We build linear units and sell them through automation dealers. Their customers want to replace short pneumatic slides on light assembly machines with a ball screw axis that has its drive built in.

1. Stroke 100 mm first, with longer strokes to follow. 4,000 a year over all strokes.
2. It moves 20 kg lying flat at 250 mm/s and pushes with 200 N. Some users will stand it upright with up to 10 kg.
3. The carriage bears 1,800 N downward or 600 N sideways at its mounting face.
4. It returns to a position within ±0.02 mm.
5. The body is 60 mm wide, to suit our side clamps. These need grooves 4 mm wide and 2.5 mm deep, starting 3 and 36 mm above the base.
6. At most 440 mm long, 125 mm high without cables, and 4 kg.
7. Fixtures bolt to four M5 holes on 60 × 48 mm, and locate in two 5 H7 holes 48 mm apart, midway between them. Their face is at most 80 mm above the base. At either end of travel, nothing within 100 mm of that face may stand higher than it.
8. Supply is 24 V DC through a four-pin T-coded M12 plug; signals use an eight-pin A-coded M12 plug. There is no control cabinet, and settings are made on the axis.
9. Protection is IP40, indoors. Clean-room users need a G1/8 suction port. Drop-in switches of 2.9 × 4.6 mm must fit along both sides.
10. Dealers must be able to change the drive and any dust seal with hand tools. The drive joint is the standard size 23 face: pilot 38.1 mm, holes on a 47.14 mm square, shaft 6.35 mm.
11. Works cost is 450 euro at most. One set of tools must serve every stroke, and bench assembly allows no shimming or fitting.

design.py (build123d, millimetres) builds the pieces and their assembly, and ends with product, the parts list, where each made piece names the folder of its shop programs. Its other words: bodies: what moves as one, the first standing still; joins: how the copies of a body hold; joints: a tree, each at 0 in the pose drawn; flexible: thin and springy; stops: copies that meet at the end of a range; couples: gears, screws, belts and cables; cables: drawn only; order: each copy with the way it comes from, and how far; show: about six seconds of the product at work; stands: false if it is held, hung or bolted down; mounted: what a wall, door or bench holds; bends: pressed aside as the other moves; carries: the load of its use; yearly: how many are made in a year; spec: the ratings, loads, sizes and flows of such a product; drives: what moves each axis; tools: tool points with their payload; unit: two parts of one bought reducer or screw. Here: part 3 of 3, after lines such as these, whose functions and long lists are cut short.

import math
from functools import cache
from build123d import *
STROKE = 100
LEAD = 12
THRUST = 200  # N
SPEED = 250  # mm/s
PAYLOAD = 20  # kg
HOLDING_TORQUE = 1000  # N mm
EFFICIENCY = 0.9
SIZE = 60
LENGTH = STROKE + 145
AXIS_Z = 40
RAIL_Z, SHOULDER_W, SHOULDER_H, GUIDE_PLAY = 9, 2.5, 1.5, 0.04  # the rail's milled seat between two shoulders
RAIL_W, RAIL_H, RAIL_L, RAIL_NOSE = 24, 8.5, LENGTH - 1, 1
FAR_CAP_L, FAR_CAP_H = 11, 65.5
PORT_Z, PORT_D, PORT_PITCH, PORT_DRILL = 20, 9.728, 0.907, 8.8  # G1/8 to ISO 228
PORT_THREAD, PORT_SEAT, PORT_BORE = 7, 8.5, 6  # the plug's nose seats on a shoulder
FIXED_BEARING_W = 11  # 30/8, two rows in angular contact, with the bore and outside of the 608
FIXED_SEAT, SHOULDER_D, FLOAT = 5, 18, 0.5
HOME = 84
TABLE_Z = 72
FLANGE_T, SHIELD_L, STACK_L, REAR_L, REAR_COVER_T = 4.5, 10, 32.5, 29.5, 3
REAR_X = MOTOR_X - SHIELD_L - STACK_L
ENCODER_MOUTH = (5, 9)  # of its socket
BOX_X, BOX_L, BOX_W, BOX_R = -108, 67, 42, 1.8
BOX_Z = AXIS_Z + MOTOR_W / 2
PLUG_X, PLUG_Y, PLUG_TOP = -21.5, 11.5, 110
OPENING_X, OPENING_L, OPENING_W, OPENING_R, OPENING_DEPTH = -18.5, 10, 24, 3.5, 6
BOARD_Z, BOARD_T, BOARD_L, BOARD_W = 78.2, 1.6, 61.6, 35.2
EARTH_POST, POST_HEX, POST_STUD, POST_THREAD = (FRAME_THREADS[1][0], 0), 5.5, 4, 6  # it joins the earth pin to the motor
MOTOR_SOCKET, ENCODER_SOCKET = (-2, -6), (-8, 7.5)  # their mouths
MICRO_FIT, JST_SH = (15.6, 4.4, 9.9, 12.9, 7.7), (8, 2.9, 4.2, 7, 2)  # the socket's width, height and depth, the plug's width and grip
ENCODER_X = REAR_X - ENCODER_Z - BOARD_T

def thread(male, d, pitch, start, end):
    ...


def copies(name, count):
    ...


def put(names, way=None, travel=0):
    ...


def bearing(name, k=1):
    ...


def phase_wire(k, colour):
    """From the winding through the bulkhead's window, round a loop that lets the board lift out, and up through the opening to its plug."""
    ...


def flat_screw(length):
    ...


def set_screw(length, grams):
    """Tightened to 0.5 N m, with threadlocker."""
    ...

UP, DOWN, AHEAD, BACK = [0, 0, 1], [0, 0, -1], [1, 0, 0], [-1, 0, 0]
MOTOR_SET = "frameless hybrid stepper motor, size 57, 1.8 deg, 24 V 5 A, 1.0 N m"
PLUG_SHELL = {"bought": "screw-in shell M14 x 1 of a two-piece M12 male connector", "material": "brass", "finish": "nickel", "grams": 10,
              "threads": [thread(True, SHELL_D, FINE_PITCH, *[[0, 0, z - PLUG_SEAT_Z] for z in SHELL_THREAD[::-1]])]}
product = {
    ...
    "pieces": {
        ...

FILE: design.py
        "Stator": {"bought": MOTOR_SET, "material": "steel", "finish": "#2b2b2b paint", "grams": 370},
        "Stator winding": {"bought": MOTOR_SET, "material": "copper", "finish": "copper", "grams": 50},
        "Rotor": {"bought": MOTOR_SET, "material": "steel", "finish": "steel", "grams": 155},
        "Encoder magnet": {"bought": "MAGNET 6x2.5"},  # magnetised across its diameter
        "Switch magnet": {"bought": "MAGNET 4x2"},
        "Port plug": {"bought": "blanking plug G1/8 with hexagon socket", "material": "PA6", "finish": "#0a86c8 plastic", "grams": 0.5,
                      "threads": [thread(True, PORT_D, PORT_PITCH, [0, 0, 0], [0, 0, 1 - PORT_THREAD])]},
        "Power plug": {"bought": "M12 board connector insert, male, T-coded, 4 pins, 63 V 12 A", "finish": "black plastic", "grams": 4},
        "Power plug shell": PLUG_SHELL,
        "Logic plug": {"bought": "M12 board connector insert, male, A-coded, 8 pins, 30 V 2 A", "finish": "black plastic", "grams": 4},
        "Logic plug shell": PLUG_SHELL,
        "Earth post": {"bought": "hexagon spacer M3 x 10, male and female", "material": "brass", "finish": "nickel", "grams": 2,
                       "threads": [thread(True, 3, 0.5, [0, 0, 0], [0, 0, -POST_STUD]), thread(False, 3, 0.5, [0, 0, BOARD_Z - BOX_Z], [0, 0, BOARD_Z - BOX_Z - POST_THREAD])]},
        "Earth spring": {"bought": "surface-mount spring contact 2.5 x 5, free height 8", "material": "phosphor bronze", "finish": "brass", "grams": 0.04, "flexible": True},
        "Thermal pad": {"bought": "self-adhesive thermal gap pad 12 x 6 x 2, 3 W/mK", "material": "silicone", "finish": "grey rubber", "grams": 0.5},
        "Plug seal": {"bought": "ORING 13.5x1.5"},
        "Phase socket": {"bought": "Micro-Fit 3.0 header connector 43650-0400, 4 pins, 8.5 A", "finish": "black plastic", "grams": 1},
        "Phase plug": {"bought": "Micro-Fit 3.0 cable connector 43645-0400, 4 pins, 8.5 A", "finish": "black plastic", "grams": 1},
        "Signal socket": {"bought": "JST SH header connector SM06B-SRSS, 6 pins", "finish": "white plastic", "grams": 0.1},

        "Signal plug": {"bought": "JST SH cable connector SHR-06V, 6 pins", "finish": "white plastic", "grams": 0.1},
        "Key switch": {"bought": "side-push tactile switch EVQPUJ", "finish": "black plastic", "grams": 0.1},
        "Dowel": {"bought": "ISO2338 3x8"},
        "Locknut": {"bought": "ISO10511 M8x1"},
        "Rail screw": {"bought": "ISO4762 M4x10", "finish": "zinc steel"},
        "Block screw": {"bought": "ISO4762 M3x6", "finish": "zinc steel"},
        "Hub screw": {"bought": "ISO4762 M3x12", "finish": "zinc steel"},
        "Tie screw": {"bought": "ISO4762 M3x50", "finish": "zinc steel"},
        "Housing screw": {"bought": "ISO4762 M4x12", "finish": "zinc steel"},
        "Flange screw": {"bought": "ISO4762 M4x12", "finish": "zinc steel"},
        "Far cap screw": {"bought": "ISO4762 M4x16", "finish": "zinc steel"},
        "Drive cap screw": {"bought": "ISO4762 M4x25", "finish": "zinc steel"},
        "Motor screw": {"bought": "ISO4762 M5x16", "finish": "zinc steel"},
        "Long set screw": set_screw(8, 0.5),
        "Short set screw": set_screw(5, 0.3),
        "Encoder screw": {"bought": "ISO7045 M3x6"},
        "Frame screw": {"bought": "ISO7045 M3x6"},
        "Earth screw": {"bought": "ISO7045 M3x6"},
        "Board screw": {"bought": "TAPPING 2.2x6.5"},
        "Short lid screw": {"bought": "TAPPING 2.2x9.5"},
        "Long lid screw": {"bought": "TAPPING 2.2x16"},
        "Cover screw": flat_screw(8),
        "Rear screw": flat_screw(8),
        "Deflector screw": flat_screw(6),
    },
    "bodies": {
        "frame": ["Profile-1"],
        "carriage": ["Carriage-1", "Carriage cover-1", "Ball nut-1", *copies("Guide block", 2), *copies("Block screw", 8), *copies("Deflector", 2),
                     *copies("Deflector screw", 2), *copies("Switch magnet", 2), *copies("Cover screw", 2), *copies("Flange screw", 4)],
        "spindle": ["Ball screw-1", *copies("Bearing inner ring", 2), "Fixed bearing inner ring-1", "Far bearing inner ring-1", "Spacer-1", "Locknut-1", *copies("Hub", 2), *copies("Hub screw", 2),
                    "Spider-1", "Motor shaft-1", "Rotor-1", "Magnet holder-1", "Encoder magnet-1"],
    },
    "joins": [
        *[[name, "Profile-1", "glue"] for name in copies("Magnetic strip", 2)],
        *[["Cover strip-1", name, "magnet"] for name in copies("Magnetic strip", 2)],
        *[[name, "Profile-1", "snap"] for name in copies("Slot filler", 2)],
        *[[name, "Profile-1", "press"] for name in copies("Dowel", 4)], ["Dowel-5", "Drive cap-1", "press"],
        ["Buffer-1", "Drive cap-1", "snap"], ["Buffer-2", "Far cap-1", "snap"],
        *[[name, "Carriage-1", "glue"] for name in copies("Switch magnet", 2)],
        ["Far bearing outer ring-1", "Far cap-1", "press"],  # the screw's journal floats in the inner ring
        ["Retainer-1", "Drive cap-1", "glue"], ["Hub screw-1", "Hub-1", "glue"], ["Hub screw-2", "Hub-2", "glue"],  # threadlocker, as on all screws in metal
        ["Hub-1", "Ball screw-1", "clamp"], ["Hub-2", "Motor shaft-1", "clamp"],
        *[["Spider-1", name, "press"] for name in copies("Hub", 2)],
        *[[name, "Motor shaft-1", "press"] for name in copies("Bearing inner ring", 2)],
        ["Rotor-1", "Motor shaft-1", "glue"], ["Magnet holder-1", "Motor shaft-1", "glue"], ["Encoder magnet-1", "Magnet holder-1", "glue"],
        *[[name, "Main board-1", "solder"] for name in ("Power plug-1", "Logic plug-1", "Phase socket-1", "Signal socket-1", "Earth spring-1", *copies("Key switch", 3))],
        ["Signal socket-2", "Encoder board-1", "solder"],
        ["Phase plug-1", "Phase socket-1", "snap"], ["Signal plug-1", "Signal socket-1", "press"], ["Signal plug-2", "Signal socket-2", "press"],
        ["Light guide-1", "Lid-1", "glue"], ["Thermal pad-1", "Lid-1", "glue"],
        ["Power plug shell-1", "Lid-1", "glue"], ["Logic plug shell-1", "Lid-1", "glue"],  # threadlocker; the collars seat metal to metal, at 3 N m
    ],
    "joints": [
        {"name": "travel", "type": "slide", "on": "frame", "moves": "carriage", "at": [HOME, 0, RAIL_Z + RAIL_H], "axis": AHEAD, "range": [0, STROKE]},
        {"name": "screw", "type": "hinge", "on": "frame", "moves": "spindle", "at": [-FIXED_SEAT - FIXED_BEARING_W / 2, 0, AXIS_Z], "axis": AHEAD},
    ],
    "stops": [{"joint": "travel", "at": 0, "between": ["Ball nut-1", "Buffer-1"]}, {"joint": "travel", "at": STROKE, "between": ["Carriage-1", "Buffer-2"]}],
    "couples": [{"follows": "screw", "drive": "travel", "ratio": -360 / LEAD, "between": ["Ball screw-1", "Ball nut-1"], "unit": True}],
    "bends": [["Cover strip-1", name] for name in (*copies("Deflector", 2), "Carriage cover-1", "Carriage-1", *copies("Deflector screw", 2))],
    # The peak is the motor's holding torque through the screw, at rest.
    "drives": [{"joint": "travel", "by": ["Stator-1", "Rotor-1"], "rated": THRUST, "peak": round(2 * math.pi * EFFICIENCY * HOLDING_TORQUE / LEAD, -1), "speed": SPEED, "brake": False}],
    "tools": [{"on": "Carriage-1", "at": [HOME, 0, TABLE_Z], "payload_kg": PAYLOAD}],
    "cables": [
        *[phase_wire(k, colour) for k, colour in enumerate(("red", "blue", "green", "yellow"))],
        {"d": 2, "finish": "grey plastic", "through": [
            ["frame", [ENCODER_X - JST_SH[1] / 2, ENCODER_MOUTH[0], AXIS_Z + ENCODER_MOUTH[1] + JST_SH[4]], UP],
            ["frame", [BOX_X + OPENING_X - 1.5, ENCODER_SOCKET[1], BOX_Z - 2], [0.25, 0, 1]],
            ["frame", [BOX_X + ENCODER_SOCKET[0] - JST_SH[4], ENCODER_SOCKET[1], BOARD_Z - JST_SH[1] / 2], AHEAD]]},
    ],
    "order": [
        put("Profile-1"), put(copies("Magnetic strip", 2), UP, 10), put(copies("Slot filler", 2), UP, 10), put(["Dowel-1", "Dowel-2"], BACK, 10), put(["Dowel-3", "Dowel-4"], AHEAD, 10),
        {"group": "table", "steps": [put("Carriage-1"), put(copies("Switch magnet", 2), DOWN, 45), put(copies("Deflector", 2), UP, 15), put(copies("Deflector screw", 2), UP, 15)]},
        {"group": "slide", "steps": [  # the blocks never leave their rail, which lines them up while they are screwed on
            put(["Guide rail-1", *copies("Guide block", 2)]), put("@table", UP, 15), put(copies("Block screw", 8), UP, 60)]},
        put("@slide", BACK, 260), put(copies("Rail screw", 6), DOWN, 20), put(["Ball screw-1", "Ball nut-1"], BACK, 260), put(copies("Flange screw", 4), BACK, 30),
        put("Cover strip-1", UP, 20), put("Carriage cover-1", UP, 20), put(copies("Cover screw", 2), UP, 15),
        put(copies("Pressure plate", 2), UP, 10), put("Drive clamp-1", BACK, 15), put("Far clamp-1", AHEAD, 15),
        {"group": "drive end", "steps": [put("Drive cap-1"), put("Buffer-1", AHEAD, 10), put("Dowel-5", BACK, 15)]},
        put("@drive end", BACK, 55), put(copies("Drive cap screw", 4), BACK, 35),
        put(bearing("Fixed bearing"), BACK, 45), put("Retainer-1", BACK, 30), put("Spacer-1", BACK, 30), put("Locknut-1", BACK, 30),
        {"group": "far end", "steps": [
            put("Far cap-1"), put(bearing("Far bearing"), BACK, 15), put("Buffer-2", BACK, 10), put("Port plug-1", AHEAD, 12)]},
        put("@far end", AHEAD, 20), put(copies("Far cap screw", 4), AHEAD, 25),
        put(copies("Long set screw", 2), UP, 15), put(copies("Short set screw", 2), UP, 10),
        put("Hub-1", BACK, 15), put("Hub screw-1", [0, -1, 0], 25), put("Spider-1", BACK, 15),
        put("Coupling housing-1", BACK, 40), put(copies("Housing screw", 4), BACK, 55),
        {"group": "rotor", "steps": [put("Motor shaft-1"), put("Rotor-1", BACK, 55), put(bearing("Bearing", 1), AHEAD, 35), put(bearing("Bearing", 2), BACK, 20)]},
        {"group": "encoder", "steps": [put("Encoder board-1"), put("Signal socket-2", BACK, 10)]},
        {"group": "motor", "steps": [
            put("Front shield-1"), put("@rotor", BACK, 40), put(["Stator-1", "Stator winding-1"], BACK, 60), put("Wave washer-1", BACK, 15),
            put("Rear housing-1", BACK, 25), put(copies("Tie screw", 4), BACK, 75), put("Magnet holder-1", BACK, 25), put("Encoder magnet-1", BACK, 20),
            put("@encoder", BACK, 15), put(copies("Encoder screw", 2), BACK, 20),
            put("Hub-2", AHEAD, 20), put("Hub screw-2", UP, 25)]},
        put("Motor gasket-1", BACK, 10), put("@motor", BACK, 35), put(copies("Motor screw", 4), BACK, 90),
        put("Earth post-1", UP, 10), put("Controller frame-1", UP, 15), {"put": ["Keypad-1"], "path": [[0, -4, 0], [0, 0, 20]]}, put(copies("Frame screw", 4), UP, 25),
        {"group": "electronics", "steps": [
            put("Main board-1"), put(["Earth spring-1", "Power plug-1", "Logic plug-1"], UP, 10), put([*copies("Key switch", 3), "Signal socket-1", "Phase socket-1"], DOWN, 8),
            put("Phase plug-1", BACK, 8), {"put": ["Signal plug-1"], "path": [[-3.3, 0, 0], [0, 0, -8]]}]},  # plugged on their leads, with the board held over the frame
        put("@electronics", UP, 20), put([*copies("Board screw", 3), "Earth screw-1"], UP, 40), put("Lid gasket-1", UP, 30),
        *[{"group": name.lower(), "steps": [put(f"{name} plug shell-1"), put(f"Plug seal-{k}", UP, 20)]} for k, name in enumerate(("Power", "Logic"), 1)],
        {"group": "lid", "steps": [put("Lid-1"), put("@power", UP, 15), put("@logic", UP, 15), put("Light guide-1", DOWN, 15), put("Thermal pad-1", DOWN, 10)]},
        put("@lid", UP, 35), put([*copies("Short lid screw", 2), *copies("Long lid screw", 2)], UP, 25),
        {"put": ["Signal plug-2"], "path": [[0, 0, 3.3], [-15, 0, 0]]}, put("Rear cover-1", BACK, 10), put(copies("Rear screw", 4), BACK, 15),
    ],
    "show": [{"move": {"travel": STROKE}, "seconds": 1.2}, {"move": {"travel": 0}, "seconds": 1}, {"move": {"travel": 0.75 * STROKE}, "seconds": 0.8},
             {"move": {"travel": STROKE}, "seconds": 2, "steady": True}, {"move": {"travel": 0}, "seconds": 1}],
    "carries": [{"on": ["Carriage-1"], "newtons": round(9.81 * PAYLOAD)}],
    "stands": False,
    "mounted": ["Profile-1"],  # by clamps in its side grooves
    "spec": {
        "size": [LENGTH + FAR_CAP_L - REAR_X + REAR_L + REAR_COVER_T, SIZE, PLUG_TOP],
        "grams": 3374,
        "volts": 24, "watts": 127, "ip": 40,
        "loads": [{"on": "Carriage-1", "newtons": 1800, "way": DOWN}, {"on": "Carriage-1", "newtons": 600, "way": [0, 1, 0]}, {"joint": "travel", "newtons": THRUST}],
        "mates": [["Front shield-1", "NEMA 23"]],
    },
}
